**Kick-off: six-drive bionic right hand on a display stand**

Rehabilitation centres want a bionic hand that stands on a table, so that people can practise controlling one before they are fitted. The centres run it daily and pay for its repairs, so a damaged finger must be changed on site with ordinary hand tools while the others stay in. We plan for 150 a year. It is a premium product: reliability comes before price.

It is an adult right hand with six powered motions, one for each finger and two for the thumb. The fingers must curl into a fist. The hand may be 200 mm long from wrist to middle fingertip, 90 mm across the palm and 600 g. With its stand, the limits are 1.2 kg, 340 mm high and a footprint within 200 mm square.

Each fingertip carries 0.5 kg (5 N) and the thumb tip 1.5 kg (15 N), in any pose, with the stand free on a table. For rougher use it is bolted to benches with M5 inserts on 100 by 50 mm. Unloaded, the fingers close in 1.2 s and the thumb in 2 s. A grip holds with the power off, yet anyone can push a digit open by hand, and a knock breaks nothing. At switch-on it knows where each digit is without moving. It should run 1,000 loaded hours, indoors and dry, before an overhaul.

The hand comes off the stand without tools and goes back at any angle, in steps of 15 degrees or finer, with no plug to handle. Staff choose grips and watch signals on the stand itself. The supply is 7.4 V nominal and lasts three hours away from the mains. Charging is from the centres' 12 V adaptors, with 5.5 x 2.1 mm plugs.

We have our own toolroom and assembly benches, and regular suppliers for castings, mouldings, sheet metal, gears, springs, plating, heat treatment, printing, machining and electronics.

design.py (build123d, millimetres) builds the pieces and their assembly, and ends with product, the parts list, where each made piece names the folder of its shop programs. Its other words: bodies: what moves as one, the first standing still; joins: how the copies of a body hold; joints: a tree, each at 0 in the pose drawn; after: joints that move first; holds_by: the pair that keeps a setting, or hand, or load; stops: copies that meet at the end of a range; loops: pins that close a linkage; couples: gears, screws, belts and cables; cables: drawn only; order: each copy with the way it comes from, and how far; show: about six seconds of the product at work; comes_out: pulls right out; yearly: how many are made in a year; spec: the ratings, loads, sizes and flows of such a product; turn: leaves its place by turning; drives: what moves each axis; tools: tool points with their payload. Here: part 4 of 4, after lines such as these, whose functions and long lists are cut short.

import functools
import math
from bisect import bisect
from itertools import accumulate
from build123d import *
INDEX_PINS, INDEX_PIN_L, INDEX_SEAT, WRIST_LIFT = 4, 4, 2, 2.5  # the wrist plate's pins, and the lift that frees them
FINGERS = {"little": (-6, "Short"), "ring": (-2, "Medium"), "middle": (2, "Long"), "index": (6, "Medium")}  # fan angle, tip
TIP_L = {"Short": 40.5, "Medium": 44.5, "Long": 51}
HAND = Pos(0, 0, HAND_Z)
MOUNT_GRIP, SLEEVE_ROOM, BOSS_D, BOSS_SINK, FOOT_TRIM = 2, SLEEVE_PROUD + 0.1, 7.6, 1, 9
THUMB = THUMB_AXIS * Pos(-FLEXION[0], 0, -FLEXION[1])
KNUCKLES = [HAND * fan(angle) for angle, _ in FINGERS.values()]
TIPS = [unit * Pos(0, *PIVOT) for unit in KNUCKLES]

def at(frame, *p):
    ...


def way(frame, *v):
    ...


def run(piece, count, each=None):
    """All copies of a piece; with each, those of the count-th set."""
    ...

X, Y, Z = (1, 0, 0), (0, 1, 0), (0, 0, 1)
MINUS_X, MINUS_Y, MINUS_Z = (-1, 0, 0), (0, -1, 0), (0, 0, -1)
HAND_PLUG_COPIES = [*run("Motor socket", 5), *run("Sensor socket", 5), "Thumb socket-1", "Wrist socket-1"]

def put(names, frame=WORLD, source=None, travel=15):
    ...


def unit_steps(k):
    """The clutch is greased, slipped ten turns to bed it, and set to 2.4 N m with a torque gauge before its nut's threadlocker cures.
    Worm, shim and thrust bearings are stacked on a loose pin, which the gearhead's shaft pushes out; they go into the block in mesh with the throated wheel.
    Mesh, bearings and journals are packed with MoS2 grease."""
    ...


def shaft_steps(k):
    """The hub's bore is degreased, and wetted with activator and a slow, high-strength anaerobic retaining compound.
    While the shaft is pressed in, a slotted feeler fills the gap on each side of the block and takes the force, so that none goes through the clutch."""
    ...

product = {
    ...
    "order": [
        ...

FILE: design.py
        {"group": "thumb", "steps": [*unit_steps(5), put("Thumb bracket-1", HAND, MINUS_Y, 25), *shaft_steps(5), put("@thumb unit", HAND, Z, 25), *shaft_steps(4), put("Thumb stop pin-1", HAND, MINUS_Y),
                                     put("@thumb front", HAND, MINUS_Y), put("Thumb back-1", HAND, Y, 12), put(["Thumb screw-1", "Thumb bolt-1"], HAND, Y)]},
        {"group": "palm cover", "steps": [put("Palm cover-1"), put("Palm pad-1", HAND, MINUS_Y), put("Small insert-3", HAND, Y, 25)]},
        {"group": "hand board", "steps": [put("Hand board-1"), put(HAND_PLUG_COPIES, HAND, Y)]},
        {"group": "hand", "steps": [
            put("Wrist plate-1"), put(run("Index pin", INDEX_PINS), HAND, MINUS_Z), put("Grommet-1", HAND, Z, 10), put("Coaxial socket-1", HAND, MINUS_Z), put(run("Coaxial screw", 1, 2), HAND, MINUS_Z),
            put("Wrist washer-1", HAND, Z), put("Knurled ring-1", HAND, Z), put("Chassis-1", HAND, Z), put(run("Wrist screw", 4), HAND, MINUS_Z, 22),
            {"put": ["@thumb"], "path": [way(HAND, 0, SLEEVE_ROOM, 0), way(HAND, 70, 0, 0)]}, put(run("Mounting screw", 4, 2), HAND, MINUS_Y),
            put(run("Board post", 4), HAND, Y, 30), put("@hand board", HAND, Y), put(run("Cover post", 4), HAND, Y),
            # A finger slides in along its own length and drops onto its two seats, so it is changed with only the two covers off
            *(step for k, finger in enumerate(FINGERS)
              for step in ({"put": [f"@{finger}"], "path": [way(HAND, 0, SLEEVE_ROOM, 0), way(KNUCKLES[k], 0, 0, 42), way(HAND, 0, 45, 0)]}, put(run("Mounting screw", k, 2), HAND, MINUS_Y))),
            put("@palm cover", HAND, MINUS_Y, 50), put(run("Palm screw", 2), HAND, MINUS_Y), put("Heel screw-1", HAND, Y, 40), put("Back cover-1", HAND, Y, 30), put(run("Back screw", 4), HAND, Y)]},
        put("@hand", HAND, Z, 20),
    ],
    "show": [
        {"move": {"thumb flexion": -40, "little knuckle": 85, "ring knuckle": 85}, "seconds": 1.3},
        {"move": {"thumb swivel": 70, "middle knuckle": 20}, "seconds": 1},
        {"move": {"index knuckle": 42.5, "thumb flexion": -15}, "seconds": 0.8},
        {"move": {"index knuckle": 0, "thumb flexion": -45, "middle knuckle": 0, "ring knuckle": 0, "little knuckle": 0}, "seconds": 1},
        {"move": {"thumb swivel": 0, "thumb flexion": -20, **{f"{finger} knuckle": 75 for finger in FINGERS}}, "seconds": 1.1},
        {"move": {"thumb flexion": 5}, "seconds": 0.8},
        {"move": {"thumb flexion": 0, **{f"{finger} knuckle": 0 for finger in FINGERS}}, "seconds": 0.9},
    ],
    "spec": {"grams": 950, "volts": 7.4, "size": [None, None, 307],
             "loads": [{"on": "Long tip pad-1", "newtons": 5, "way": Y, "at": at(TIPS[2], 0, -14, TIP_L["Long"] - 8)},
                       {"on": "Thumb tip-1", "newtons": 15, "way": X, "at": at(THUMB, -7, 0, 65)}]},
}
